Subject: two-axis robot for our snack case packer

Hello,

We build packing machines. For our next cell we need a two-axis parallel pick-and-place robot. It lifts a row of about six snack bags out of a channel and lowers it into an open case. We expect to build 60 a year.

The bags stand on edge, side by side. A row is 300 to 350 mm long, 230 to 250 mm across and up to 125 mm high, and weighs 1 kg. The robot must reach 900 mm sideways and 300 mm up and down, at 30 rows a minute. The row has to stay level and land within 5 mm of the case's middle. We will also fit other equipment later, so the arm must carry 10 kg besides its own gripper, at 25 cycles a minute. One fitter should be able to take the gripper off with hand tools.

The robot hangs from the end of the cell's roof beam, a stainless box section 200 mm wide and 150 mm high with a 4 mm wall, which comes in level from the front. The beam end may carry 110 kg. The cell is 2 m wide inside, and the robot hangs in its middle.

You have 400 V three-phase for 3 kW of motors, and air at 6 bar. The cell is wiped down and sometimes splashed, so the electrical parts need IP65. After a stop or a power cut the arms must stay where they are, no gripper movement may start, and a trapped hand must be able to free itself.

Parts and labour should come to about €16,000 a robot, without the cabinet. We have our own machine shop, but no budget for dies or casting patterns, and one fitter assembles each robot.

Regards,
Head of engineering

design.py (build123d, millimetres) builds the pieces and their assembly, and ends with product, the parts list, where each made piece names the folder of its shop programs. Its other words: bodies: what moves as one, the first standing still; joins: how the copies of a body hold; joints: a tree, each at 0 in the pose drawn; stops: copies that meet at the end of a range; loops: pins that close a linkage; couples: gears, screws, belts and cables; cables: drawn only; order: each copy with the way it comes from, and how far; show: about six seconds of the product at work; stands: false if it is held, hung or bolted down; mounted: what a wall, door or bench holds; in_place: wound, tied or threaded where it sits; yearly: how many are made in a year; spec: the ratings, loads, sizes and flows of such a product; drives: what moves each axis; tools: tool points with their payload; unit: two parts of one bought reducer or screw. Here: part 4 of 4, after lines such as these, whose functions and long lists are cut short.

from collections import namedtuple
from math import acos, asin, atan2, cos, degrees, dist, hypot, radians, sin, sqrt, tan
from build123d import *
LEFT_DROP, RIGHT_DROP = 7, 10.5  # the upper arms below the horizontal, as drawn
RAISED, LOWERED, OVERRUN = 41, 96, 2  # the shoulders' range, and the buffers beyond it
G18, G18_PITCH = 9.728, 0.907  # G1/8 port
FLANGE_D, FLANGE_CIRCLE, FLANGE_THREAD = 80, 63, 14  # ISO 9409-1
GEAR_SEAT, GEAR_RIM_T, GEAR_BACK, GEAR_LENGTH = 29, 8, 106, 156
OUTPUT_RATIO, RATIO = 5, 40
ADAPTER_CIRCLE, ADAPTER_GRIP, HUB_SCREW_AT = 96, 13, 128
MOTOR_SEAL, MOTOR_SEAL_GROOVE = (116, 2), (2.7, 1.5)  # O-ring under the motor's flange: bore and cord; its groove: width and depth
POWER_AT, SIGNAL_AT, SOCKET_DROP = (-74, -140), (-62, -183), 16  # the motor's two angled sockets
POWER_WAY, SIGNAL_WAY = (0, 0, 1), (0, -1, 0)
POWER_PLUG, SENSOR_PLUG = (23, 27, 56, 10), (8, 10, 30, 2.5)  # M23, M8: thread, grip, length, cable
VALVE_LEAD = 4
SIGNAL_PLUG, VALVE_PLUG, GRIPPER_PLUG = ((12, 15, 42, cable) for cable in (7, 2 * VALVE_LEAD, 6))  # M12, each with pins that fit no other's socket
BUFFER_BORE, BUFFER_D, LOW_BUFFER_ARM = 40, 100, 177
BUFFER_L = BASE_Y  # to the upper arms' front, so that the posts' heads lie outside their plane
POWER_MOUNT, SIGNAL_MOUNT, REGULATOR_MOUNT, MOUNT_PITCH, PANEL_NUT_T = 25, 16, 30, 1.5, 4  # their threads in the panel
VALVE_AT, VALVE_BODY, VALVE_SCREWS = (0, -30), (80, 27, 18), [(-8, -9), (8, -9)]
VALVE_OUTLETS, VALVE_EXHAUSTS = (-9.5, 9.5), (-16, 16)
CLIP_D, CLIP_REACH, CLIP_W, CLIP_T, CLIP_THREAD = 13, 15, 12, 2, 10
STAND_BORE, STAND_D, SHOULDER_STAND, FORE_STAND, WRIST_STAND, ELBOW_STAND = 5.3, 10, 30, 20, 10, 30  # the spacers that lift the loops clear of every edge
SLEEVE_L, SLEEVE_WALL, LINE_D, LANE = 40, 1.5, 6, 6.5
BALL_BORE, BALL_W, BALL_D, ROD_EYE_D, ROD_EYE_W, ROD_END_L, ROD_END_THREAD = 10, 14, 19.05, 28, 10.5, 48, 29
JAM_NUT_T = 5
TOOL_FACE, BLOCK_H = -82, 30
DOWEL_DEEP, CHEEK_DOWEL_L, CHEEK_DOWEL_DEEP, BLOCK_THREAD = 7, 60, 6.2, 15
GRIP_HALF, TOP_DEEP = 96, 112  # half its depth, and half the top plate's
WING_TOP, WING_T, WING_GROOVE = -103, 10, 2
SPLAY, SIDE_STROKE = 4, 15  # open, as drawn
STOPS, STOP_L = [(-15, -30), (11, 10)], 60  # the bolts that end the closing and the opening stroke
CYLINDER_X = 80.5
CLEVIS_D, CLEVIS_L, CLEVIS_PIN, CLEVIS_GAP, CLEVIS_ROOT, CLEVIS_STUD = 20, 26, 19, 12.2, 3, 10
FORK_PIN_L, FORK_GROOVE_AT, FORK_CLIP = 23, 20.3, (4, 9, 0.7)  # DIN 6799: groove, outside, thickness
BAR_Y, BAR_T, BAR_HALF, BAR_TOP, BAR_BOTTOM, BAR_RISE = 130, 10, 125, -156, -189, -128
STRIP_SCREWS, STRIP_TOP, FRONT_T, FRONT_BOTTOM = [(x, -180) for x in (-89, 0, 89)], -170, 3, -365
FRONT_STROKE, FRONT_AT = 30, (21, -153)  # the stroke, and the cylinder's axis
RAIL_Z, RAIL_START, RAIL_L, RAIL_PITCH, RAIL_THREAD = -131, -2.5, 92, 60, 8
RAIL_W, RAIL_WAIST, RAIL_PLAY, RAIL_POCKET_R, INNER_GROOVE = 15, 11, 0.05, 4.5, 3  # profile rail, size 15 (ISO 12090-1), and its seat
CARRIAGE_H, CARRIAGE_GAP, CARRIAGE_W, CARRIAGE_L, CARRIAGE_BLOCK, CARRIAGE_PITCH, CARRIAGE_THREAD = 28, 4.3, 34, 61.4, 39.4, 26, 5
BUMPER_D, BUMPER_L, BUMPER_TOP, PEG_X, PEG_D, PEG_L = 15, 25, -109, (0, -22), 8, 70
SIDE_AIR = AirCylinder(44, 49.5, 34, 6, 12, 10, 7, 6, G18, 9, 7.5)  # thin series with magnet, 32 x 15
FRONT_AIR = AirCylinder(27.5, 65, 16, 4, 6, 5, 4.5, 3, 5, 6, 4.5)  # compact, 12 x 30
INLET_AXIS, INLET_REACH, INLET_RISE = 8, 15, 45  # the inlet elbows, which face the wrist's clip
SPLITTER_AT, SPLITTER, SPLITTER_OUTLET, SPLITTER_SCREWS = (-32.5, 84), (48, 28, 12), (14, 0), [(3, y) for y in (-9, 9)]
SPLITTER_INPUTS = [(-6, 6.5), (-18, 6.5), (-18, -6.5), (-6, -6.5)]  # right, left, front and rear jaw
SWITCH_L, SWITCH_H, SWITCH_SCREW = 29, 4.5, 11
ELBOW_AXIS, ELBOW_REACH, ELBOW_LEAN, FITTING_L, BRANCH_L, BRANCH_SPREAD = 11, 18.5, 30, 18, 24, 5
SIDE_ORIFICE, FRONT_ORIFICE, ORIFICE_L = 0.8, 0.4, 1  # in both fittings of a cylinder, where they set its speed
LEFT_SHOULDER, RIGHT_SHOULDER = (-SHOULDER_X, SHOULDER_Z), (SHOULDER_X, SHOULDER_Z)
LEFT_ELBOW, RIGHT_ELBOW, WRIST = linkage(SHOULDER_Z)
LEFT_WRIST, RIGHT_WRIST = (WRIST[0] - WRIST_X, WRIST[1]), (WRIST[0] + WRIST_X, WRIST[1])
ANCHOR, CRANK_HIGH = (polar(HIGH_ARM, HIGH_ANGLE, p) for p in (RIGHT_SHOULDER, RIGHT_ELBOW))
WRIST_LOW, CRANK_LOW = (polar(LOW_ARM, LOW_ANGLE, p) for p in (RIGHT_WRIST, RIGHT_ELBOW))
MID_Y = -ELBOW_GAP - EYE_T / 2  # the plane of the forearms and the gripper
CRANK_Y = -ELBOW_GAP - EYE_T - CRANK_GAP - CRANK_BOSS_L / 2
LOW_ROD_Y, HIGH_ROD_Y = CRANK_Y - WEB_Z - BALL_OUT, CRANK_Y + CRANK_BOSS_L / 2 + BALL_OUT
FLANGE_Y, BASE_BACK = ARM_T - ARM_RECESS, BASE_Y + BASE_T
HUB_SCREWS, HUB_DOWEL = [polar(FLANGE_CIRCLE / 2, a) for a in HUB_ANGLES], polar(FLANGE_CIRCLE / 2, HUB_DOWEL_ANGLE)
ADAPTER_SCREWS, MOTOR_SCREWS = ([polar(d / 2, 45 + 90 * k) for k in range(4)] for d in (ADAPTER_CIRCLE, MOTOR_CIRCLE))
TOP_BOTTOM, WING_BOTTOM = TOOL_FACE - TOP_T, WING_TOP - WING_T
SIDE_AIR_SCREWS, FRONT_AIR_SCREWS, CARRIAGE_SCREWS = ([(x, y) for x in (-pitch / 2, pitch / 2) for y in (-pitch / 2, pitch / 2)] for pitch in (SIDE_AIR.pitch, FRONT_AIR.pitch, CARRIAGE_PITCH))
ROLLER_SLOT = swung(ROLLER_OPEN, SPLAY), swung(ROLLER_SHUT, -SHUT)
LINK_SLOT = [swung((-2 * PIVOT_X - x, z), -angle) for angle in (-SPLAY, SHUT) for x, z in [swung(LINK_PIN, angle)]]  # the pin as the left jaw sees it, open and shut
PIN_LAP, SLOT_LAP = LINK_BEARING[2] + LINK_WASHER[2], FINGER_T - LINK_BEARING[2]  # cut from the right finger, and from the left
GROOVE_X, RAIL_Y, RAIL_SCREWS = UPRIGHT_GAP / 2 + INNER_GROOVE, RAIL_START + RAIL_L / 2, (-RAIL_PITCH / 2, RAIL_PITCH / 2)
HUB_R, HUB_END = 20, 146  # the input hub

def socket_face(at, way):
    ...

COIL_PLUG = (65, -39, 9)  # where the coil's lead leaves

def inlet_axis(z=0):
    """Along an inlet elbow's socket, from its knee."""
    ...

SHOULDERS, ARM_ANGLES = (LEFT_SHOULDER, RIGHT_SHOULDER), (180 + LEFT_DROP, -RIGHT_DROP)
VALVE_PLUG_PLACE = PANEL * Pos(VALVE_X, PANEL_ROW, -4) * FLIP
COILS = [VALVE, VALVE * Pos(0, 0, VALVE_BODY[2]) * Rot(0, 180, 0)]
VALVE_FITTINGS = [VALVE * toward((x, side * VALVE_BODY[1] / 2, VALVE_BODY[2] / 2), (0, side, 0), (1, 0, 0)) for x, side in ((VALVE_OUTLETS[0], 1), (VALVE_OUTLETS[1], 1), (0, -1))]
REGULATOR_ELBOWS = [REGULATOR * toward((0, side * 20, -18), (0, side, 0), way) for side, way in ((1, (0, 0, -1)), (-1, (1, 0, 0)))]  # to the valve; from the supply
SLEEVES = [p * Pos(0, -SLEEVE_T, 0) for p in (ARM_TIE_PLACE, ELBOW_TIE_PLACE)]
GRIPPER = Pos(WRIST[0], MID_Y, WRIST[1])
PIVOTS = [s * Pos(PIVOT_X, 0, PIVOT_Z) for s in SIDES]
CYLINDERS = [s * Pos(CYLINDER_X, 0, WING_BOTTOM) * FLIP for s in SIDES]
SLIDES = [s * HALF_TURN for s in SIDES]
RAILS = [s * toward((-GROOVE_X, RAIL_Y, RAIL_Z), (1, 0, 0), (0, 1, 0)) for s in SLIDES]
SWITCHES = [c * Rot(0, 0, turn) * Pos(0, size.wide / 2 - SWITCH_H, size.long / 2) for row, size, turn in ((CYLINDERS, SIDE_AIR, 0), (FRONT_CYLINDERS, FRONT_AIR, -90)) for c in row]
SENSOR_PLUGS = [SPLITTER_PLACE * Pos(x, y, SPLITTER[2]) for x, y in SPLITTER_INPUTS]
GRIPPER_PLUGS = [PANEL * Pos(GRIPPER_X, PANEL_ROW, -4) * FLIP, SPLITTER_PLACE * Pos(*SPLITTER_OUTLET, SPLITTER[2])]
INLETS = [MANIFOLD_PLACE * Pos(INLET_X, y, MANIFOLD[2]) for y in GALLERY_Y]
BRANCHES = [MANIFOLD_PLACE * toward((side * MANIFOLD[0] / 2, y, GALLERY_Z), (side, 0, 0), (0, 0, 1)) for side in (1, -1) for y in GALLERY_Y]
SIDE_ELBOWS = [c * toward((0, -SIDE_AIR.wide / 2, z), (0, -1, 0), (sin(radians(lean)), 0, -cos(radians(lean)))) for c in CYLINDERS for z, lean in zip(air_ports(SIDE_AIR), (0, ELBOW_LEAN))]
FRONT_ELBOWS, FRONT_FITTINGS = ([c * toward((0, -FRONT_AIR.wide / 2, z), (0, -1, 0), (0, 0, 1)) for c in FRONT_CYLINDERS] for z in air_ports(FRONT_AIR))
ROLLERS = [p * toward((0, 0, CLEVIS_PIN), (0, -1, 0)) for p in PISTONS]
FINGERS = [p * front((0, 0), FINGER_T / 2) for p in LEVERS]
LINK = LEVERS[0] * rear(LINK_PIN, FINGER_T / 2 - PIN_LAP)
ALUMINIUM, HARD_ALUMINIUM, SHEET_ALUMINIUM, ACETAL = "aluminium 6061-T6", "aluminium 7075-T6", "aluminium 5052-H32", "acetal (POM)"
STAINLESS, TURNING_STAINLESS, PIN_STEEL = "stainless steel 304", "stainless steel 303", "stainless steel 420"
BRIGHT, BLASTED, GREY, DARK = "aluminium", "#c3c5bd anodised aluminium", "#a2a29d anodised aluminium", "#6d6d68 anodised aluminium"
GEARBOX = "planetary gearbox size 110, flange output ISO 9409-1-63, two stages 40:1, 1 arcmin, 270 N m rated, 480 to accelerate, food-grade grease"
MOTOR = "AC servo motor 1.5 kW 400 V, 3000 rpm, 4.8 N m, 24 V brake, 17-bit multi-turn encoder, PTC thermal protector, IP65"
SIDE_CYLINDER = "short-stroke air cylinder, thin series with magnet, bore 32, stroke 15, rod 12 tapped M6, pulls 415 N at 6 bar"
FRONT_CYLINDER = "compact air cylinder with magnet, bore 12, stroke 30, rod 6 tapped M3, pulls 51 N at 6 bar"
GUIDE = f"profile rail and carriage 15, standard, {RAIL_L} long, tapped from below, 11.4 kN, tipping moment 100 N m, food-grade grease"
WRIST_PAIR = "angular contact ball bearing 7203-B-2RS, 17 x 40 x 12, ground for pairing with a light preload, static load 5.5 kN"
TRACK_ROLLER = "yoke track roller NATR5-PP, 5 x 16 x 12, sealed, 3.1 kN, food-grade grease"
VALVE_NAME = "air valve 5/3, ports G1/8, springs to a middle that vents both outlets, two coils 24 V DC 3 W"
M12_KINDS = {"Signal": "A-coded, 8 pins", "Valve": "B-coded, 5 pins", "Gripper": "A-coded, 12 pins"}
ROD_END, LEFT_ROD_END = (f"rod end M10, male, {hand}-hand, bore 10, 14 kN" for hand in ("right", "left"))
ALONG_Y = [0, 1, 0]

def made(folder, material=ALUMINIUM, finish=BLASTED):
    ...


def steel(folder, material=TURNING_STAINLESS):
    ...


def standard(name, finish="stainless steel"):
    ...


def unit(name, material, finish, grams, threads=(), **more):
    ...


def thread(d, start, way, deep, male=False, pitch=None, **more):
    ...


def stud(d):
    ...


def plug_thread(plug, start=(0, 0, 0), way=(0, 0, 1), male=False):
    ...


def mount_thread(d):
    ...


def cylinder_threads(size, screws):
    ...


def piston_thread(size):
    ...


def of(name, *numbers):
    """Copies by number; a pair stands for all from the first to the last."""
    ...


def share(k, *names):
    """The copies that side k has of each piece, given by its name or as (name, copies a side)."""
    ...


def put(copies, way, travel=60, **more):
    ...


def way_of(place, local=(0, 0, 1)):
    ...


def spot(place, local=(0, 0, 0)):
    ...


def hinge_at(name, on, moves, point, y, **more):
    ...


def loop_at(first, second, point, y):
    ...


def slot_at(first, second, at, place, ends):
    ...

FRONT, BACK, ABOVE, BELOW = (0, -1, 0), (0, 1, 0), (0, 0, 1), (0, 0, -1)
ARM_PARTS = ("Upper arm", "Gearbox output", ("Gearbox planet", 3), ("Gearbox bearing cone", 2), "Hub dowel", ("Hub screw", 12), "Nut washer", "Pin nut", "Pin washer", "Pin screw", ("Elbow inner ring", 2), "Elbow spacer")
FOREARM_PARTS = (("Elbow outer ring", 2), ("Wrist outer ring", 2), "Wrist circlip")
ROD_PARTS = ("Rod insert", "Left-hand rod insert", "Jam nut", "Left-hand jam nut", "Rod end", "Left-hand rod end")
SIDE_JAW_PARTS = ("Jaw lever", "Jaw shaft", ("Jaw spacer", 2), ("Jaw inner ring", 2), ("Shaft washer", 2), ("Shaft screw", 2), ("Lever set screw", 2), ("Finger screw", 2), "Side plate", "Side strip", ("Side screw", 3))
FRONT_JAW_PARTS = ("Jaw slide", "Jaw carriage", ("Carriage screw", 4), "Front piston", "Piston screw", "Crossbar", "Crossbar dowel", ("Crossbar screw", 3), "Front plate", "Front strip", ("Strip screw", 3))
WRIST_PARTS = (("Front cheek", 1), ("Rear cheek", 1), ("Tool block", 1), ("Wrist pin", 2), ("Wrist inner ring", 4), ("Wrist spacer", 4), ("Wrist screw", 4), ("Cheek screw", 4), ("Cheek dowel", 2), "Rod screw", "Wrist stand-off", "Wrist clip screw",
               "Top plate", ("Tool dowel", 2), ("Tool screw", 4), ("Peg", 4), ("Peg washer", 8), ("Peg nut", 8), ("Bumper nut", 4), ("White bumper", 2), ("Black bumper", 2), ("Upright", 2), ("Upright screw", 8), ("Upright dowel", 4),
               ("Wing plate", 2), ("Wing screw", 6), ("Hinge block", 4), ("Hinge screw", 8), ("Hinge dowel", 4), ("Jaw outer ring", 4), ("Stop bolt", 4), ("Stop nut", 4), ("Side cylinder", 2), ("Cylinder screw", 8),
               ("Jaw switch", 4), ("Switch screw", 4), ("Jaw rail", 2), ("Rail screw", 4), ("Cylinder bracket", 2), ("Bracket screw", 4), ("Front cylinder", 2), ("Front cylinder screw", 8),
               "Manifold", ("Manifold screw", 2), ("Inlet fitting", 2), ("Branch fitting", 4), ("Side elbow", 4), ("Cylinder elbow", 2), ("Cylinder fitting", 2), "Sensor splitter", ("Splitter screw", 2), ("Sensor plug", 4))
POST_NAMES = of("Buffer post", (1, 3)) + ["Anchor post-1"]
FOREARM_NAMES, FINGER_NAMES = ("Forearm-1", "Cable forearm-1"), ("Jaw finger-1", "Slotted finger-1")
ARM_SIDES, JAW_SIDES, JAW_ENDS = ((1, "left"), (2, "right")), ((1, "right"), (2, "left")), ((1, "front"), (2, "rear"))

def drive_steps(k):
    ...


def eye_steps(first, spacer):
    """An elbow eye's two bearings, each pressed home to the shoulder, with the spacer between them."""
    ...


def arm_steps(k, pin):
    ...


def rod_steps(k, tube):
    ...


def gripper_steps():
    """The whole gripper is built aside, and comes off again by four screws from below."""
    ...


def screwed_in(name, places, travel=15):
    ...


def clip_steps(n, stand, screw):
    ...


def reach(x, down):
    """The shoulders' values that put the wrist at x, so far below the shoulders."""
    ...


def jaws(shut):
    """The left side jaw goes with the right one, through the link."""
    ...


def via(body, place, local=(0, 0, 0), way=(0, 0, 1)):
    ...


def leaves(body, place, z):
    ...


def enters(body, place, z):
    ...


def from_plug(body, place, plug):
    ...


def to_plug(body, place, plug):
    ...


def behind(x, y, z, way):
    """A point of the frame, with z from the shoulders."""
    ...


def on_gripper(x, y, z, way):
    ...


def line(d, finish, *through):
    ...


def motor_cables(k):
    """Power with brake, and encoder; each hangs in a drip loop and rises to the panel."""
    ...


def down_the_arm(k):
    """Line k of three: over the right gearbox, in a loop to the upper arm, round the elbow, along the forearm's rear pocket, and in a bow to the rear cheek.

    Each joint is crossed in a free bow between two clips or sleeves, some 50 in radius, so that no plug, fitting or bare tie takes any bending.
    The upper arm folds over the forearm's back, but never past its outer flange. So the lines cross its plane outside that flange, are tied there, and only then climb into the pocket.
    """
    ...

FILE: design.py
def supply_tube(k, colour):
    """From one of the valve's outlets, in a bow up to the first clip, and down the arm to its inlet."""
    outlet, inlet = VALVE_FITTINGS[1 - k], INLETS[1 - k]
    return line(LINE_D, colour, *[leaves("frame", outlet, z) for z in (FITTING_L - 10, FITTING_L)], behind(60, 72, -106 - 9 * k, (1, 0, 0)), behind(114 + 8 * k, 71, -50, ABOVE),
                *down_the_arm(k + 1), *[enters("wrist", inlet * inlet_axis(), z) for z in (INLET_REACH, INLET_REACH - 10)])


def jaw_tubes(k):
    """From the two branch fittings of one side, down through the wing, to its side cylinder and to the front or rear one."""
    side, tubes, elbow, fitting = (1, -1)[k], [], FRONT_ELBOWS[1 - k], FRONT_FITTINGS[1 - k]
    rear_port = [on_gripper(side * 62, side * 61, FRONT_AT[1], (-side, 0, 0)), *[via("wrist", elbow, (x, 0, ELBOW_AXIS), (-1, 0, 0)) for x in (ELBOW_REACH, ELBOW_REACH - 10)]]
    ports = [(57, 61, rear_port), (66, 73, [enters("wrist", fitting, z) for z in (FITTING_L + 1, FITTING_L - 10)])]
    for gallery, (colour, (high, low, port)) in enumerate(zip(("blue plastic", "red plastic"), ports)):
        branch, elbow = BRANCHES[2 * k + gallery], SIDE_ELBOWS[2 * k + gallery]
        over = [[on_gripper(-x - step * gallery, 10, z, FRONT)] if k else [] for x, step, z in ((84, 8, -76), (72, 5, -89))]
        tubes += [line(4, colour, *[via("wrist", branch, (BRANCH_SPREAD, 0, z)) for z in (BRANCH_L - 10, BRANCH_L + 2)], *over[0],
                       on_gripper(side * (CYLINDER_X + 14 * gallery), side * (SIDE_AIR.wide / 2 + ELBOW_AXIS), WING_TOP + 2 - 12 * gallery, BELOW), via("wrist", elbow, (ELBOW_REACH - 10, 0, ELBOW_AXIS), (-1, 0, 0))),
                  line(4, colour, *[via("wrist", branch, (-BRANCH_SPREAD, 0, z)) for z in (BRANCH_L - 10, BRANCH_L + 2)], *over[1],
                       on_gripper(side * 80, side * high, WING_BOTTOM, BELOW), on_gripper(side * 80, side * low, FRONT_AT[1] + 16 + 2 * gallery, BELOW), *port)]
    return tubes


def switch_lead(k):
    """From the right, left, front or rear jaw's cylinder: up through a wing, and low round the back of the top plate to the splitter."""
    side, (x, y) = (1, -1, -1, 1)[k], (a + b for a, b in zip(SPLITTER_AT, SPLITTER_INPUTS[k]))
    if k < 2:
        below = [on_gripper(side * 72, -side * 42, z, ABOVE) for z in (WING_BOTTOM - 4, WING_TOP - 4)]
        above = [on_gripper(x, TOP_DEEP + 6, -42, ABOVE), on_gripper(x, 104, -26, FRONT)]
    else:
        below = [on_gripper(side * 40, side * 48, -186, (side, side * 0.6, 0)), *[on_gripper(side * 68, side * 66, z, ABOVE) for z in (-158, WING_TOP - 4)]]
        above = [on_gripper(x + 6, TOP_DEEP + 12, -42, ABOVE), on_gripper(x + 3, 98, -17, (-0.2, -1, 0))]
    near, far = TOP_DEEP + 6, TOP_DEEP + 12
    over = ([on_gripper(63, -16, -94, (-0.2, 1, 0)), on_gripper(61, 102, -97, BACK), on_gripper(40, near, -92, (-1, 0, 0.1)), on_gripper(-20, near, -80, (-1, 0, 0.5))],
            [on_gripper(-66, 66, -93, (0.1, 1, 0)), on_gripper(-62, 106, -85, (0.4, 1, 0.8))],
            [on_gripper(-63, -42, -95, (0.2, 1, 0)), on_gripper(-60, 104, -98, BACK), on_gripper(-50, far, -82, (0.3, 0.2, 1))],
            [on_gripper(67, 92, -92, BACK), on_gripper(42, far, -92, (-1, 0, 0.1)), on_gripper(-14, far, -80, (-1, 0, 0.5))])[k]
    return line(SENSOR_PLUG[3], "black rubber", via("wrist", SWITCHES[k], (0, SWITCH_H, -SWITCH_SCREW), BACK), *below, *over, *above, *to_plug("wrist", SENSOR_PLUGS[k], SENSOR_PLUG))


def valve_lead(k):
    """From one coil to the plug that both share."""
    over = [] if k else [behind(45, 88, 35, (-0.6, 0.7, 0.3)), behind(-25, 130, 30, (-1, 0, 0))]
    return line(VALVE_LEAD, "black rubber", *[via("frame", COILS[k], (COIL_PLUG[0], COIL_PLUG[1] + y, COIL_PLUG[2]), FRONT) for y in (6, 0)], *over,
                *to_plug("frame", VALVE_PLUG_PLACE * Pos((0.5 - k) * VALVE_LEAD, 0, 0), VALVE_PLUG))


# Supply, all from the cabinet, which has a breaker for each drive and fuses for the 24 V, through the sockets of the connector panel. The robot runs only inside the cell's guards.
# - 400 V three-phase, one servo drive to each motor, 4.5 A rated and 14 A peak: M23 power cable, 4 x 1.5 mm2 and a brake pair.
# - 24 V DC, 2.5 A: each brake 0.8 A from its drive's brake output, in the power cable; the valve's two coils 0.13 A each from two controller outputs, through the B-coded socket;
#   the four jaw switches 0.08 A, to eight controller inputs, through the splitter, the gripper's cable down the right arm and the 12-pin socket.
#   Each reports its jaw open, and at its closing stop. The side jaws reach that stop only when they are empty, so that signal means a missed or lost row and ends the cycle.
# - 5 V DC, 0.2 A: each encoder from its drive, through an 8-pin socket, which also takes the winding's thermistor. A drive starts only with the serial number of its own encoder.
# - Earth: in each power cable, and from the cell's frame to the earth screw of the base plate.
# - Air at 6 bar, through the cabinet's lockable shut-off, filter, soft-start dump valve and pressure switch, which ends the cycle under 5.5 bar; the regulator is set to 5.
#   One coil shuts all four jaws through the red tube, the other opens them through the blue one.
#   The orifices in each cylinder's fittings set its speed, and also brake the first stroke after a stop. The throttle silencers stand open in work, and slow all four jaws for setting up.
# - Stop button and door switches: the safety relay stops both drives, takes their torque off, and cuts the 24 V of the brakes, both coils and the dump valve.
#   Without current the valve springs to its middle and vents both sides of all four cylinders: no stroke starts, the jaws can be moved by hand, and a row that is held falls inside the guards.
CABLES = [
    *motor_cables(0), *motor_cables(1), valve_lead(0), valve_lead(1),
    line(6, "blue plastic", *[via("frame", REGULATOR_ELBOWS[0], (x, 0, ELBOW_AXIS), (1, 0, 0)) for x in (ELBOW_REACH - 10, ELBOW_REACH)], *[enters("frame", VALVE_FITTINGS[2], z) for z in (FITTING_L, FITTING_L - 10)]),
    supply_tube(0, "red plastic"), supply_tube(1, "blue plastic"),
    line(GRIPPER_PLUG[3], "black rubber", *from_plug("frame", GRIPPER_PLUGS[0], GRIPPER_PLUG), behind(50, 110, -25, (0, -0.15, -1)), behind(86, 94, -64, (1, -0.25, 0)), behind(122, 82, -22, (0, -0.2, 1)), *down_the_arm(0),
         on_gripper(-28, 54, -38, (-1, 0, 0)), on_gripper(-62, 52, -4, (0, 0.15, 1)), on_gripper(-41, 68, 24, (1, 0.75, 0)), on_gripper(-18.5, 84, -6, BELOW), *to_plug("wrist", GRIPPER_PLUGS[1], GRIPPER_PLUG)),
    *jaw_tubes(0), *jaw_tubes(1), *[switch_lead(k) for k in range(4)],
]

product = {
    "name": "Two-axis parallel case-packing robot",
    "yearly": 60,
    "pieces": {
        "Hanger tube": steel("hanger_tube", STAINLESS), "Hanger flange": steel("hanger_flange", STAINLESS), "Base plate": made("base_plate", finish=GREY),
        "Buffer post": steel("buffer_post"), "Anchor post": steel("anchor_post"), "Post washer": steel("post_washer"), "Connector panel": steel("connector_panel", STAINLESS),
        "Upper arm": made("upper_arm", HARD_ALUMINIUM), "Forearm": made("forearm", finish=BRIGHT), "Cable forearm": made("cable_forearm", finish=BRIGHT), "Bell crank": made("bell_crank", finish=BRIGHT),
        "Elbow pin": steel("elbow_pin", PIN_STEEL), "Crank pin": steel("crank_pin", PIN_STEEL), "Wrist pin": steel("wrist_pin", PIN_STEEL),
        "Pin washer": steel("pin_washer"), "Elbow spacer": steel("elbow_spacer"), "Crank spacer": steel("crank_spacer"), "Crank ring": steel("crank_ring"), "Wrist spacer": steel("wrist_spacer"),
        "Upper rod": steel("upper_rod", STAINLESS), "Lower rod": steel("lower_rod", STAINLESS), "Rod insert": steel("rod_insert", STAINLESS), "Left-hand rod insert": steel("left_hand_rod_insert", STAINLESS),
        "Front cheek": made("front_cheek", finish=BRIGHT), "Rear cheek": made("rear_cheek", finish=BRIGHT), "Tool block": made("tool_block", finish=BRIGHT),
        "Top plate": made("top_plate", finish=GREY), "Upright": made("upright", finish=GREY), "Wing plate": made("wing_plate", finish=GREY), "Hinge block": made("hinge_block", finish=GREY),
        "Jaw shaft": steel("jaw_shaft"), "Jaw lever": made("jaw_lever", finish=GREY), "Crossbar": made("crossbar", finish=GREY),
        "Jaw finger": made("jaw_finger", HARD_ALUMINIUM, DARK), "Slotted finger": made("slotted_finger", HARD_ALUMINIUM, DARK),
        "Jaw spacer": steel("jaw_spacer"), "Jaw slide": made("jaw_slide", finish=GREY), "Cylinder bracket": made("cylinder_bracket", finish=GREY),
        "Side plate": steel("side_plate", STAINLESS), "Side strip": made("side_strip", finish=BRIGHT),
        "Front plate": made("front_plate", SHEET_ALUMINIUM, BRIGHT), "Front strip": made("front_strip", finish=GREY), "Manifold": made("manifold", finish=GREY),
        "White bumper": made("bumper", ACETAL, "white plastic"), "Black bumper": made("bumper", ACETAL, "black plastic"),

        "Gearbox housing": unit(GEARBOX, "steel", "#85878a paint", 3400, [thread(6, (x, y, -GEAR_BACK), ABOVE, FLANGE_THREAD) for x, y in ADAPTER_SCREWS]),
        "Gearbox output": unit(GEARBOX, "steel", "steel", 1650, [thread(6, (x, y, 0), BELOW, FLANGE_THREAD) for x, y in HUB_SCREWS]),
        "Gearbox planet": unit(GEARBOX, "steel", "steel", 110), "Gearbox first stage": unit(GEARBOX, "steel", "steel", 590),
        "Gearbox input": unit(GEARBOX, "steel", "steel", 320, [thread(6, (0, HUB_R, -HUB_SCREW_AT), FRONT, 6)]),
        "Gearbox input bearing": unit(GEARBOX, "bearing steel", "chrome", 125), "Gearbox bearing cup": unit(GEARBOX, "bearing steel", "chrome", 130),
        "Gearbox bearing cone": unit(GEARBOX, "bearing steel", "chrome", 190), "Gearbox seal": unit(GEARBOX, "rubber FKM", "black rubber", 25),
        "Motor adapter": unit("motor adapter for size 110, 130 flange", "aluminium", "aluminium", 1100, [thread(8, (x, y, -GEAR_LENGTH), ABOVE, 20) for x, y in MOTOR_SCREWS]),
        "Access plug": unit("ribbed sealing plug for a 10 mm hole", "rubber NBR", "black rubber", 1), "Motor O-ring": standard("ORING {}x{}".format(*MOTOR_SEAL), "black rubber"),
        "Motor frame": unit(MOTOR, "aluminium", "black paint", 2400, [plug_thread(POWER_PLUG, socket_face(POWER_AT, POWER_WAY), POWER_WAY, True)]),
        "Motor stator": unit(MOTOR, "electrical steel and copper", "copper", 3900), "Motor rotor": unit(MOTOR, "steel", "steel", 1900), "Motor key": unit(MOTOR, "steel", "steel", 12),
        "Motor front bearing": unit(MOTOR, "bearing steel", "chrome", 130), "Motor rear bearing": unit(MOTOR, "bearing steel", "chrome", 65),
        "Motor brake": unit(MOTOR, "steel", "blackened steel", 1400), "Motor encoder": unit(MOTOR, "PBT", "dark green plastic", 110),
        "Motor cap": unit(MOTOR, "aluminium", "black paint", 300, [plug_thread(SIGNAL_PLUG, socket_face(SIGNAL_AT, SIGNAL_WAY), SIGNAL_WAY, True)]),
        "Buffer": unit(f"buffer ring {BUFFER_BORE} x {BUFFER_D} x {BUFFER_L}, polyurethane 85 Shore A", "TPU", "#3c3c3e rubber", 300),

        "Power socket": unit("feed-through connector M23, 6 pins, keyed, 630 V 28 A, IP67", "brass", "nickel", 85, [plug_thread(POWER_PLUG, (0, 0, -4), BELOW, True), mount_thread(POWER_MOUNT)]),
        **{f"{name} socket": unit(f"feed-through connector M12, {kind}, 30 V 1.5 A, IP67", "brass", "nickel", 25, [plug_thread(SIGNAL_PLUG, (0, 0, -4), BELOW, True), mount_thread(SIGNAL_MOUNT)]) for name, kind in M12_KINDS.items()},
        **{f"{name} nut": unit(f"lock nut for panels M{d} x 1.5", "brass", "nickel", grams, [thread(d, (0, 0, 0), ABOVE, PANEL_NUT_T, pitch=MOUNT_PITCH)])
           for name, d, grams in (("Power socket", POWER_MOUNT, 9), ("Signal socket", SIGNAL_MOUNT, 4), ("Regulator", REGULATOR_MOUNT, 13))},
        "Power plug": unit("cable plug M23, 6 pins, keyed, 630 V 28 A, IP67", "zinc", "black paint", 110, [plug_thread(POWER_PLUG)]),
        **{f"{name} plug": unit(f"cable plug M12, {kind}, 30 V 1.5 A, IP67", "TPU", "black plastic", 18, [plug_thread(SIGNAL_PLUG)]) for name, kind in M12_KINDS.items()},
        "Sensor plug": unit("cable plug M8, 4 pins, keyed, 30 V 3 A, IP67", "TPU", "black plastic", 6, [plug_thread(SENSOR_PLUG)]),
        "Sensor splitter": unit("sensor splitter, four M8 inputs of two signals, outlet M12 12 pins, 30 V 1.5 A, IP67", "PBT", "black plastic", 45,
                                [plug_thread(plug, (x, y, SPLITTER[2]), ABOVE, True) for plug, row in ((SENSOR_PLUG, SPLITTER_INPUTS), (GRIPPER_PLUG, [SPLITTER_OUTLET])) for x, y in row]),
        "Jaw switch": unit("magnetic cylinder switch for T-groove, two taught switching points, 24 V PNP", "PA6", "black plastic", 5, [thread(3, (0, 0, SWITCH_SCREW), BACK, SWITCH_H)]),
        "Regulator": unit("air regulator G1/8 with gauge, for panels, 0.5 to 7 bar", "aluminium", "aluminium", 170, [thread(G18, (0, side * 20, -18), (0, -side, 0), 8) for side in (1, -1)] + [mount_thread(REGULATOR_MOUNT)]),
        "Valve body": unit(VALVE_NAME, "aluminium", "aluminium", 78, [thread(G18, (x, side * VALVE_BODY[1] / 2, VALVE_BODY[2] / 2), (0, -side, 0), 8) for side, row in ((1, VALVE_OUTLETS), (-1, (0, *VALVE_EXHAUSTS))) for x in row]),
        "Valve coil": unit(VALVE_NAME, "pa6 over copper", "black plastic", 59),
        "Air fitting": unit("push-in fitting G1/8, 6 mm tube, 10 bar", "brass", "nickel", 9, stud(G18)),
        "Regulator elbow": unit("swivel elbow for 6 mm air tube, G1/8, 10 bar", "brass", "black plastic", 11, stud(G18)),
        "Silencer": unit("throttle silencer G1/8", "brass", "brass", 12, stud(G18)),
        "Inlet fitting": unit("swivel elbow of 45 degrees for 6 mm air tube, M5, 10 bar", "brass", "nickel", 8, stud(5)),
        "Branch fitting": unit("push-in Y fitting M5, two 4 mm tubes, 10 bar", "brass", "black plastic", 7, stud(5)),
        "Side elbow": unit(f"swivel elbow for 4 mm air tube, G1/8, with a fixed orifice of {SIDE_ORIFICE} mm, 10 bar", "brass", "nickel", 10, stud(G18)),
        "Cylinder elbow": unit(f"swivel elbow for 4 mm air tube, M5, with a fixed orifice of {FRONT_ORIFICE} mm, 10 bar", "brass", "nickel", 5, stud(5)),
        "Cylinder fitting": unit(f"push-in fitting M5, 4 mm tube, with a fixed orifice of {FRONT_ORIFICE} mm, 10 bar", "brass", "nickel", 4, stud(5)),
        "P-clip": unit(f"cushioned hose clip for a {CLIP_D} mm bundle, M5", "steel", "black rubber", 8),

        **{f"{name} stand-off": unit(f"aluminium round spacer M5 x {high}, plain, outside {STAND_D}", "aluminium", "aluminium", round(0.152 * high, 1))
           for name, high in (("Shoulder", SHOULDER_STAND), ("Forearm", FORE_STAND), ("Wrist", WRIST_STAND), ("Elbow", ELBOW_STAND))},
        "Sleeve": unit(f"rubber sleeve, bore 14, wall {SLEEVE_WALL}, {SLEEVE_L} long", "rubber EPDM", "black rubber", 3.5),
        "Arm tie": unit("cable tie 3.6 x 140, nylon, 180 N", "pa66", "natural white nylon", 0.7, flexible=True),
        **{name: unit("cable tie 3.6 x 200, nylon, 180 N", "pa66", "natural white nylon", 1, flexible=True) for name in ("Elbow tie", "Forearm tie")},
        "Side cylinder": unit(SIDE_CYLINDER, "aluminium", "aluminium", 225, cylinder_threads(SIDE_AIR, SIDE_AIR_SCREWS)),
        "Side piston": unit(SIDE_CYLINDER, "stainless steel", "stainless steel", 34, piston_thread(SIDE_AIR)),
        "Clevis": unit("fork end M6, male, 12 mm gap, 5 mm pin", "stainless steel", "stainless steel", 24, [thread(SIDE_AIR.rod_thread, (0, 0, 0), BELOW, CLEVIS_STUD, True)]),
        "Clevis pin": unit("headed pin 5 x 23, grooved for a retaining washer, stainless", "stainless steel", "stainless steel", 4.3), "Clevis clip": standard(f"DIN6799 {FORK_CLIP[0]}"),
        "Roller hub": unit(TRACK_ROLLER, "bearing steel", "chrome", 3.5), "Roller": unit(TRACK_ROLLER, "bearing steel", "chrome", 11),
        "Front cylinder": unit(FRONT_CYLINDER, "aluminium", "aluminium", 105, cylinder_threads(FRONT_AIR, FRONT_AIR_SCREWS)),
        "Front piston": unit(FRONT_CYLINDER, "stainless steel", "stainless steel", 12, piston_thread(FRONT_AIR)),
        "Jaw rail": unit(GUIDE, "bearing steel", "blackened steel", 132, [thread(5, (x, 0, 0), ABOVE, RAIL_THREAD) for x in RAIL_SCREWS]),
        "Jaw carriage": unit(GUIDE, "bearing steel", "blackened steel", 180, [thread(4, (x, y, CARRIAGE_H), BELOW, CARRIAGE_THREAD) for x, y in CARRIAGE_SCREWS]),

        "Rod end": unit(ROD_END, "stainless steel", "stainless steel", 37, [thread(10, (0, 0, -ROD_END_L), ABOVE, ROD_END_THREAD, True, hand="right")]),
        "Left-hand rod end": unit(LEFT_ROD_END, "stainless steel", "stainless steel", 37, [thread(10, (0, 0, -ROD_END_L), ABOVE, ROD_END_THREAD, True, hand="left")]),
        "Rod ball": unit(ROD_END, "bearing steel", "chrome", 17), "Left-hand rod ball": unit(LEFT_ROD_END, "bearing steel", "chrome", 17),
        "Jam nut": standard("ISO4035 M10"),
        "Left-hand jam nut": unit("thin nut M10, left-hand", "stainless steel", "stainless steel", 6, [thread(10, (0, 0, 0), ABOVE, JAM_NUT_T, hand="left")]),
        **{f"{kind} {ring} ring": standard(f"BEARING {size}", "chrome") for kind, size in (("Elbow", 6004), ("Jaw", 6901), ("Link", 695)) for ring in ("outer", "inner")},
        "Wrist outer ring": unit(WRIST_PAIR, "bearing steel", "chrome", 43), "Wrist inner ring": unit(WRIST_PAIR, "bearing steel", "chrome", 22),
        "Wrist circlip": unit("bore circlip DIN 472 40 x 1.75, groove 42.5 x 1.85", "spring steel", "blackened steel", 5),
        **{name: unit("hardened washer 10.5 x 25 x 4, stainless, 45 HRC", "stainless steel 420", "stainless steel", 12.7) for name in ("Rod washer", "Crank washer")},
        "Earth washer": unit("serrated lock washer DIN 6798 A, 6.4 x 11 x 0.7, stainless", "stainless steel", "stainless steel", 0.4),
        "Nut washer": standard("ISO7089 M16"), "Peg washer": standard(f"ISO7089 M{PEG_D}"), "Link washer": standard("ISO7089 M5"), "Pin nut": standard("ISO7040 M16"), "Shaft washer": unit("large washer ISO 7093 M5, 15 x 1.2, stainless", "stainless steel", "stainless steel", 1.5),
        # Hub, gearbox and carriage screws carry torque by friction and are of class 12.9; the four through the rod ends are 10.9, the others A2-70. All go in with medium thread-locker but the earth screw and those with a lock nut.
        "Hub screw": standard("ISO4762 M6x25", "blackened steel"), "Gearbox screw": standard("ISO4762 M5x20", "blackened steel"), "Carriage screw": standard("ISO4762 M4x8", "blackened steel"), "Pin screw": standard("ISO4762 M6x20"),
        **{name: standard(f"ISO4762 {size}") for name, size in {
            "Base screw": "M12x35", "Adapter screw": "M6x25", "Motor screw": "M8x25", "Post screw": "M12x30", "Panel screw": "M5x12", "Earth screw": "M6x12", "Valve screw": "M3x25",
            "Clip screw": "M5x12", "Shoulder clip screw": "M5x40", "Forearm clip screw": "M5x30", "Wrist clip screw": "M5x20", "Elbow clip screw": "M5x40",
            "Tool screw": "M8x25", "Upright screw": "M5x16", "Wing screw": "M5x25", "Hinge screw": "M5x16", "Finger screw": "M4x25",
            "Cylinder screw": "M6x12", "Rail screw": "M5x12", "Bracket screw": "M5x16", "Front cylinder screw": "M4x12", "Piston screw": "M3x12", "Crossbar screw": "M5x12", "Manifold screw": "M4x25", "Splitter screw": "M4x20"}.items()},
        "Wrist screw": standard("ISO10642 M6x20"), "Cheek screw": standard("ISO10642 M6x25"), **{name: standard("ISO4762 M10x35", "zinc steel") for name in ("Anchor screw", "Crank screw", "Rod screw")},
        "Shaft screw": standard("ISO7380 M5x10"), "Link screw": standard("ISO7380 M5x10"), "Side screw": standard("ISO7380 M5x16"), "Strip screw": standard("ISO7380 M5x16"),
        "Switch screw": standard("ISO4026 M3x4"), "Hub set screw": standard("ISO4026 M6x6"), "Lever set screw": standard("ISO4026 M5x6"),
        "Peg": standard(f"ISO4017 M{PEG_D}x{PEG_L}"), "Peg nut": standard(f"ISO4035 M{PEG_D}"), "Bumper nut": standard(f"ISO4035 M{PEG_D}"), "Stop bolt": standard(f"ISO4017 M5x{STOP_L}"), "Stop nut": standard("ISO4035 M5"),
        **{name: standard(f"ISO2338 {size}") for name, size in {"Base dowel": "10x20", "Hub dowel": "6x16", "Cheek dowel": f"6x{CHEEK_DOWEL_L}", "Tool dowel": "6x12", "Upright dowel": "4x10", "Hinge dowel": "4x10", "Crossbar dowel": "4x10"}.items()},
    },
    "bodies": {
        "frame": ["Base plate-1"],
        "left arm": share(1, *ARM_PARTS) + ["Elbow pin-1"],
        "right arm": share(2, *ARM_PARTS) + ["Crank pin-1", "Crank spacer-1", "Crank ring-1"] + of("Elbow inner ring", 5, 6) + ["Arm tie-1", "Sleeve-1", "P-clip-3", "Shoulder stand-off-2", "Shoulder clip screw-2"]
                     + ["P-clip-6", "Elbow stand-off-1", "Elbow clip screw-1"],
        **{f"{side} rotor": share(k, "Motor rotor", "Motor key", "Gearbox input", "Hub set screw") for k, side in ARM_SIDES},
        **{f"{side} first stage": share(k, "Gearbox first stage") for k, side in ARM_SIDES},
        "left forearm": ["Forearm-1"] + share(1, *FOREARM_PARTS),
        "right forearm": ["Cable forearm-1"] + share(2, *FOREARM_PARTS) + ["Elbow tie-1", "Sleeve-2", "P-clip-4", "Forearm stand-off-1", "Forearm clip screw-1"] + of("Forearm tie", (1, 3)),
        "crank": ["Bell crank-1", "Left-hand rod ball-1", "Rod ball-2"] + of("Crank screw", 1, 2) + of("Crank washer", 1, 2) + of("Elbow outer ring", 5, 6),
        "upper rod": ["Upper rod-1"] + share(1, *ROD_PARTS),
        "lower rod": ["Lower rod-1"] + share(2, *ROD_PARTS),
        "wrist": share(1, *WRIST_PARTS) + ["Left-hand rod ball-2", "Rod washer-2", "Gripper plug-2", "P-clip-5"],
        **{f"{side} piston": share(k, "Side piston", "Clevis", "Clevis pin", "Clevis clip", "Roller hub") for k, side in JAW_SIDES},
        **{f"{side} roller": share(k, "Roller") for k, side in JAW_SIDES},
        "right side jaw": share(1, *SIDE_JAW_PARTS) + ["Jaw finger-1", "Link washer-1", "Link inner ring-1", "Link screw-1"],
        "left side jaw": share(2, *SIDE_JAW_PARTS) + ["Slotted finger-1"],
        "link roller": ["Link outer ring-1"],
        **{f"{end} plate": share(k, *FRONT_JAW_PARTS) for k, end in JAW_ENDS},
    },
    "joins": [
        ["Hanger tube-1", "Hanger flange-1", "weld"],
        *[[f"{insert}-{k}", tube, "weld"] for k, tube in ((1, "Upper rod-1"), (2, "Lower rod-1")) for insert in ("Rod insert", "Left-hand rod insert")],
        *[[f"Buffer-{k}", post, "press"] for k, post in enumerate(POST_NAMES, 1)],
        *[[f"Access plug-{k}", f"Motor adapter-{k}", "press"] for k in (1, 2)],
        *[[f"Clevis clip-{k}", f"Clevis pin-{k}", "snap"] for k in (1, 2)],
        *[[ring, eye, "press"] for k, eye in enumerate((*FOREARM_NAMES, "Bell crank-1"), 1) for ring in share(k, ("Elbow outer ring", 2))],
        *[[ring, eye, "press"] for k, eye in enumerate(FOREARM_NAMES, 1) for ring in share(k, ("Wrist outer ring", 2))],
        *[[f"Wrist circlip-{k}", eye, "snap"] for k, eye in enumerate(FOREARM_NAMES, 1)],
        *[[f"Jaw outer ring-{k}", f"Hinge block-{k}", "press"] for k in (1, 2, 3, 4)],
        ["Arm tie-1", "Upper arm-2", "tie"], ["Arm tie-1", "Sleeve-1", "tie"], ["Elbow tie-1", "Sleeve-2", "tie"],
        *[[tie, "Cable forearm-1", "tie"] for tie in ["Elbow tie-1"] + of("Forearm tie", (1, 3))],
    ],
    "joints": [
        hinge_at("left shoulder", "frame", "left arm", LEFT_SHOULDER, FLANGE_Y + GEAR_SEAT, range=[LEFT_DROP - LOWERED, LEFT_DROP + RAISED]),
        hinge_at("right shoulder", "frame", "right arm", RIGHT_SHOULDER, FLANGE_Y + GEAR_SEAT, range=[RIGHT_DROP - LOWERED, RIGHT_DROP + RAISED], axis=list(FRONT)),
        *[hinge_at(f"{side} motor", "frame", f"{side} rotor", SHOULDERS[k - 1], FLANGE_Y + GEAR_LENGTH, axis=list((BACK, FRONT)[k - 1])) for k, side in ARM_SIDES],
        *[hinge_at(f"{side} carrier", "frame", f"{side} first stage", SHOULDERS[k - 1], FLANGE_Y + 80, axis=list((BACK, FRONT)[k - 1])) for k, side in ARM_SIDES],
        hinge_at("left elbow", "left arm", "left forearm", LEFT_ELBOW, MID_Y),
        hinge_at("right elbow", "right arm", "right forearm", RIGHT_ELBOW, MID_Y),
        hinge_at("wrist pivot", "left forearm", "wrist", LEFT_WRIST, MID_Y),
        hinge_at("crank pivot", "right arm", "crank", RIGHT_ELBOW, CRANK_Y),
        hinge_at("anchor pivot", "frame", "upper rod", ANCHOR, HIGH_ROD_Y),
        hinge_at("lower rod pivot", "crank", "lower rod", CRANK_LOW, LOW_ROD_Y),
        *[{"name": f"{side} clamp", "type": "slide", "on": "wrist", "moves": f"{side} piston", "at": spot(CYLINDERS[k - 1], (0, 0, SIDE_AIR.long)), "axis": list(ABOVE), "range": [0, SIDE_STROKE]} for k, side in JAW_SIDES],
        *[{"name": f"{side} jaw pivot", "type": "hinge", "on": "wrist", "moves": f"{side} side jaw", "at": spot(PIVOTS[k - 1]), "axis": way_of(PIVOTS[k - 1], BACK)} for k, side in JAW_SIDES],
        *[{"name": f"{side} roller pivot", "type": "hinge", "on": f"{side} piston", "moves": f"{side} roller", "at": spot(ROLLERS[k - 1]), "axis": ALONG_Y} for k, side in JAW_SIDES],
        {"name": "link pivot", "type": "hinge", "on": "right side jaw", "moves": "link roller", "at": spot(LINK, (0, 0, PIN_LAP / 2)), "axis": ALONG_Y},
        *[{"name": f"{end} jaw", "type": "slide", "on": "wrist", "moves": f"{end} plate", "at": spot(RAILS[k - 1], (0, 0, RAIL_W)), "axis": way_of(SLIDES[k - 1], FRONT), "range": [0, FRONT_STROKE]} for k, end in JAW_ENDS],
    ],
    "loops": [
        loop_at("right forearm", "wrist", RIGHT_WRIST, MID_Y), loop_at("upper rod", "crank", CRANK_HIGH, HIGH_ROD_Y), loop_at("lower rod", "wrist", WRIST_LOW, LOW_ROD_Y),
        *[slot_at(f"{side} side jaw", f"{side} roller", spot(ROLLERS[k - 1]), FINGERS[k - 1], ROLLER_SLOT) for k, side in JAW_SIDES],
        slot_at("left side jaw", "link roller", spot(LINK, (0, 0, PIN_LAP / 2)), FINGERS[1], LINK_SLOT),
    ],
    "couples": [
        *[{"follows": f"{side} motor", "drive": f"{side} carrier", "ratio": RATIO / OUTPUT_RATIO, "between": share(k, "Gearbox input", "Gearbox first stage"), "unit": True} for k, side in ARM_SIDES],
        *[{"follows": f"{side} carrier", "drive": f"{side} shoulder", "ratio": OUTPUT_RATIO, "between": share(k, "Gearbox first stage", "Gearbox output"), "unit": True} for k, side in ARM_SIDES],
    ],
    # The front and rear jaws open to the end of their cylinders' stroke; the shoulders' buffers stand beyond the controller's range.
    "stops": [
        *[{"joint": f"{end} jaw", "at": FRONT_STROKE, "between": share(k, "Jaw slide", "White bumper")} for k, end in JAW_ENDS],
        *[{"joint": f"{side} clamp", "at": at, "between": [f"Jaw lever-{k}", bolt]} for k, side in JAW_SIDES for at, bolt in zip((SIDE_STROKE, 0), share(k, ("Stop bolt", 2)))],
    ],
    # One valve works the four jaws' cylinders together, so they are one axis to the controller, and not four
    # A cylinder's "rated" is its pull at 5 bar, its "peak" that at 6. A shoulder's 180 N m is 4.8 x 40 less losses; its drive limits the peak to the gearbox's 480.
    "drives": [
        *[{"joint": f"{side} shoulder", "by": share(k, "Motor stator", "Motor rotor"), "rated": 180, "peak": 480, "speed": 450, "brake": True} for k, side in ARM_SIDES],
        *[{"joint": f"{side} clamp", "by": share(k, "Side cylinder", "Side piston"), "rated": 345, "peak": 415, "speed": 100} for k, side in JAW_SIDES],
        *[{"joint": f"{end} jaw", "by": share(k, "Front cylinder", "Front piston"), "rated": 42, "peak": 51, "speed": 200} for k, end in JAW_ENDS],
    ],
    # The arm carries 10 kg besides the gripper, at 25 cycles a minute on a path with blended corners.
    # The gripper carries a row of bags, 1 kg, at 30 cycles a minute, which asks 26 N. The side plates alone hold 38 N, with 55 N at each lower edge after the seals' drag, and a friction of 0.35.
    # The front and rear plates open to 280, and square bags of 220 to 260 with 42 N at most, against stops that are set to the bags' length.
    "tools": [{"on": "Tool block-1", "at": spot(GRIPPER, (0, 0, TOOL_FACE)), "payload_kg": 10}, {"on": "Top plate-1", "at": spot(GRIPPER, (0, 0, (BAR_BOTTOM + FRONT_BOTTOM) / 2)), "payload_kg": 1}],
    "cables": CABLES,
    "order": [
        {"put": ["Hanger tube-1"]}, put(["Hanger flange-1"], BACK, 20), {"group": "base", "steps": [{"put": ["Base plate-1"]}, put(of("Base dowel", 1, 2), FRONT, 30)]},
        put(["@base"], BACK, 40), put(of("Base screw", (1, 6)), FRONT, 50),
        *[step for k, post in enumerate(POST_NAMES, 1) for step in ({"group": f"buffer {k}", "steps": [{"put": [post]}, put([f"Buffer-{k}"], BACK, 70)]}, put([f"@buffer {k}"], FRONT, 30))],
        put(of("Post washer", (1, 4)), BACK, 10), put(of("Post screw", (1, 4)), BACK, 40),
        *drive_steps(1), *drive_steps(2),
        {"group": "panel", "steps": [{"put": ["Connector panel-1"]}, put(["Regulator-1"], BELOW, 60), *screwed_in("Regulator elbow", REGULATOR_ELBOWS, 10),
                                     put(of("Power socket", 1, 2) + of("Signal socket", 1, 2) + ["Valve socket-1", "Gripper socket-1"], BELOW, 30), put(of("Power socket nut", 1, 2) + of("Signal socket nut", (1, 4)) + ["Regulator nut-1"], ABOVE, 60)]},
        put(["@panel"], BACK, 20), put(["Earth washer-1"], BACK, 10), put(of("Panel screw", (1, 3)) + ["Earth screw-1"], BACK, 20),
        {"group": "valve", "steps": [{"put": ["Valve body-1"] + of("Valve coil", 1, 2)}, *screwed_in("Air fitting", VALVE_FITTINGS), put(of("Silencer", 1, 2), ABOVE, 15)]},
        put(["@valve"], BACK, 20), put(of("Valve screw", 1, 2), BACK, 30), put(["P-clip-1"], BACK, 20), put(["Clip screw-1"], BACK, 20), *clip_steps(2, "Shoulder stand-off-1", "Shoulder clip screw-1"),
        *arm_steps(1, "Elbow pin-1"), *arm_steps(2, "Crank pin-1"), put(["Crank ring-1"], FRONT, 90),
        {"group": "bell crank", "steps": [{"put": ["Bell crank-1"]}, *eye_steps(5, "Crank spacer-1")]}, put(["@bell crank"], FRONT, 90),
        put(of("Pin washer", 1, 2), FRONT, 10), put(of("Pin screw", 1, 2), FRONT, 30),
        {"group": "rear wrist", "steps": [{"put": ["Tool block-1"]}, put(of("Cheek dowel", 1, 2), FRONT, 70),
                                          put(["Rear cheek-1"], BACK, 20), put(of("Cheek screw", 3, 4), BACK, 30), put(of("Wrist pin", 1, 2), FRONT, 20), put(of("Wrist screw", 3, 4), BACK, 30), put(of("Wrist spacer", 1, 2), FRONT)]},
        put(["@rear wrist"], BACK, 70), put(of("Wrist spacer", 3, 4), FRONT, 20), put(["Front cheek-1"], FRONT, 20), put(of("Wrist screw", 1, 2) + of("Cheek screw", 1, 2), FRONT, 30),
        rod_steps(1, "Upper rod-1"), put(["Crank washer-1"], BACK, 10), put(["Rod washer-1"], FRONT, 10), put(["@rod 1"], ABOVE, 50), put(["Anchor screw-1"], FRONT, 40), put(["Crank screw-1"], BACK, 45),
        rod_steps(2, "Lower rod-1"), put(["Crank washer-2", "Rod washer-2"], FRONT, 10), put(["@rod 2"], FRONT, 30), put(["Rod screw-1", "Crank screw-2"], FRONT, 45),
        gripper_steps(), put(of("Tool dowel", 1, 2), BELOW, 15), put(["@gripper"], BELOW, 80), put(of("Tool screw", (1, 4)), BELOW, 120),
        put(of("Sensor plug", (1, 4)) + ["Gripper plug-2"], ABOVE, 15), put(of("Power plug", 1, 2), FRONT, 15), put(of("Power plug", 3, 4) + of("Signal plug", (1, 4)) + ["Valve plug-1", "Gripper plug-1"], BELOW, 15),
        *clip_steps(3, "Shoulder stand-off-2", "Shoulder clip screw-2"), *clip_steps(4, "Forearm stand-off-1", "Forearm clip screw-1"), *clip_steps(5, "Wrist stand-off-1", "Wrist clip screw-1"),
        *clip_steps(6, "Elbow stand-off-1", "Elbow clip screw-1"),
        *[put([f"Sleeve-{k}"], way_of(place, FRONT), 15) for k, place in enumerate(SLEEVES, 1)], {"put": ["Arm tie-1", "Elbow tie-1"] + of("Forearm tie", (1, 3)), "in_place": "tied"},
    ],
    "show": [
        {"move": reach(-10, 800), "seconds": 0.8}, {"move": jaws(1), "seconds": 0.4}, {"move": reach(-10, 620), "seconds": 0.6},
        {"move": reach(500, 650), "seconds": 0.9}, {"move": reach(500, 1000), "seconds": 0.7}, {"move": jaws(0), "seconds": 0.4}, {"move": reach(500, 650), "seconds": 0.6},
        {"move": reach(-500, 650), "seconds": 1.1}, {"move": {"left shoulder": 0, "right shoulder": 0}, "seconds": 0.8},
    ],
    "stands": False,
    "mounted": ["Hanger tube-1"],
    "spec": {"grams": 85000, "volts": 400, "watts": 3000, "ip": 65,
             "flows": [{"of": "air", "bar": 6, "in": spot(INLETS[k] * inlet_axis(INLET_REACH - 11)), "out": spot(BRANCHES[k], (BRANCH_SPREAD, 0, BRANCH_L - 11)), "bore": 1.8} for k in (0, 1)]},
}
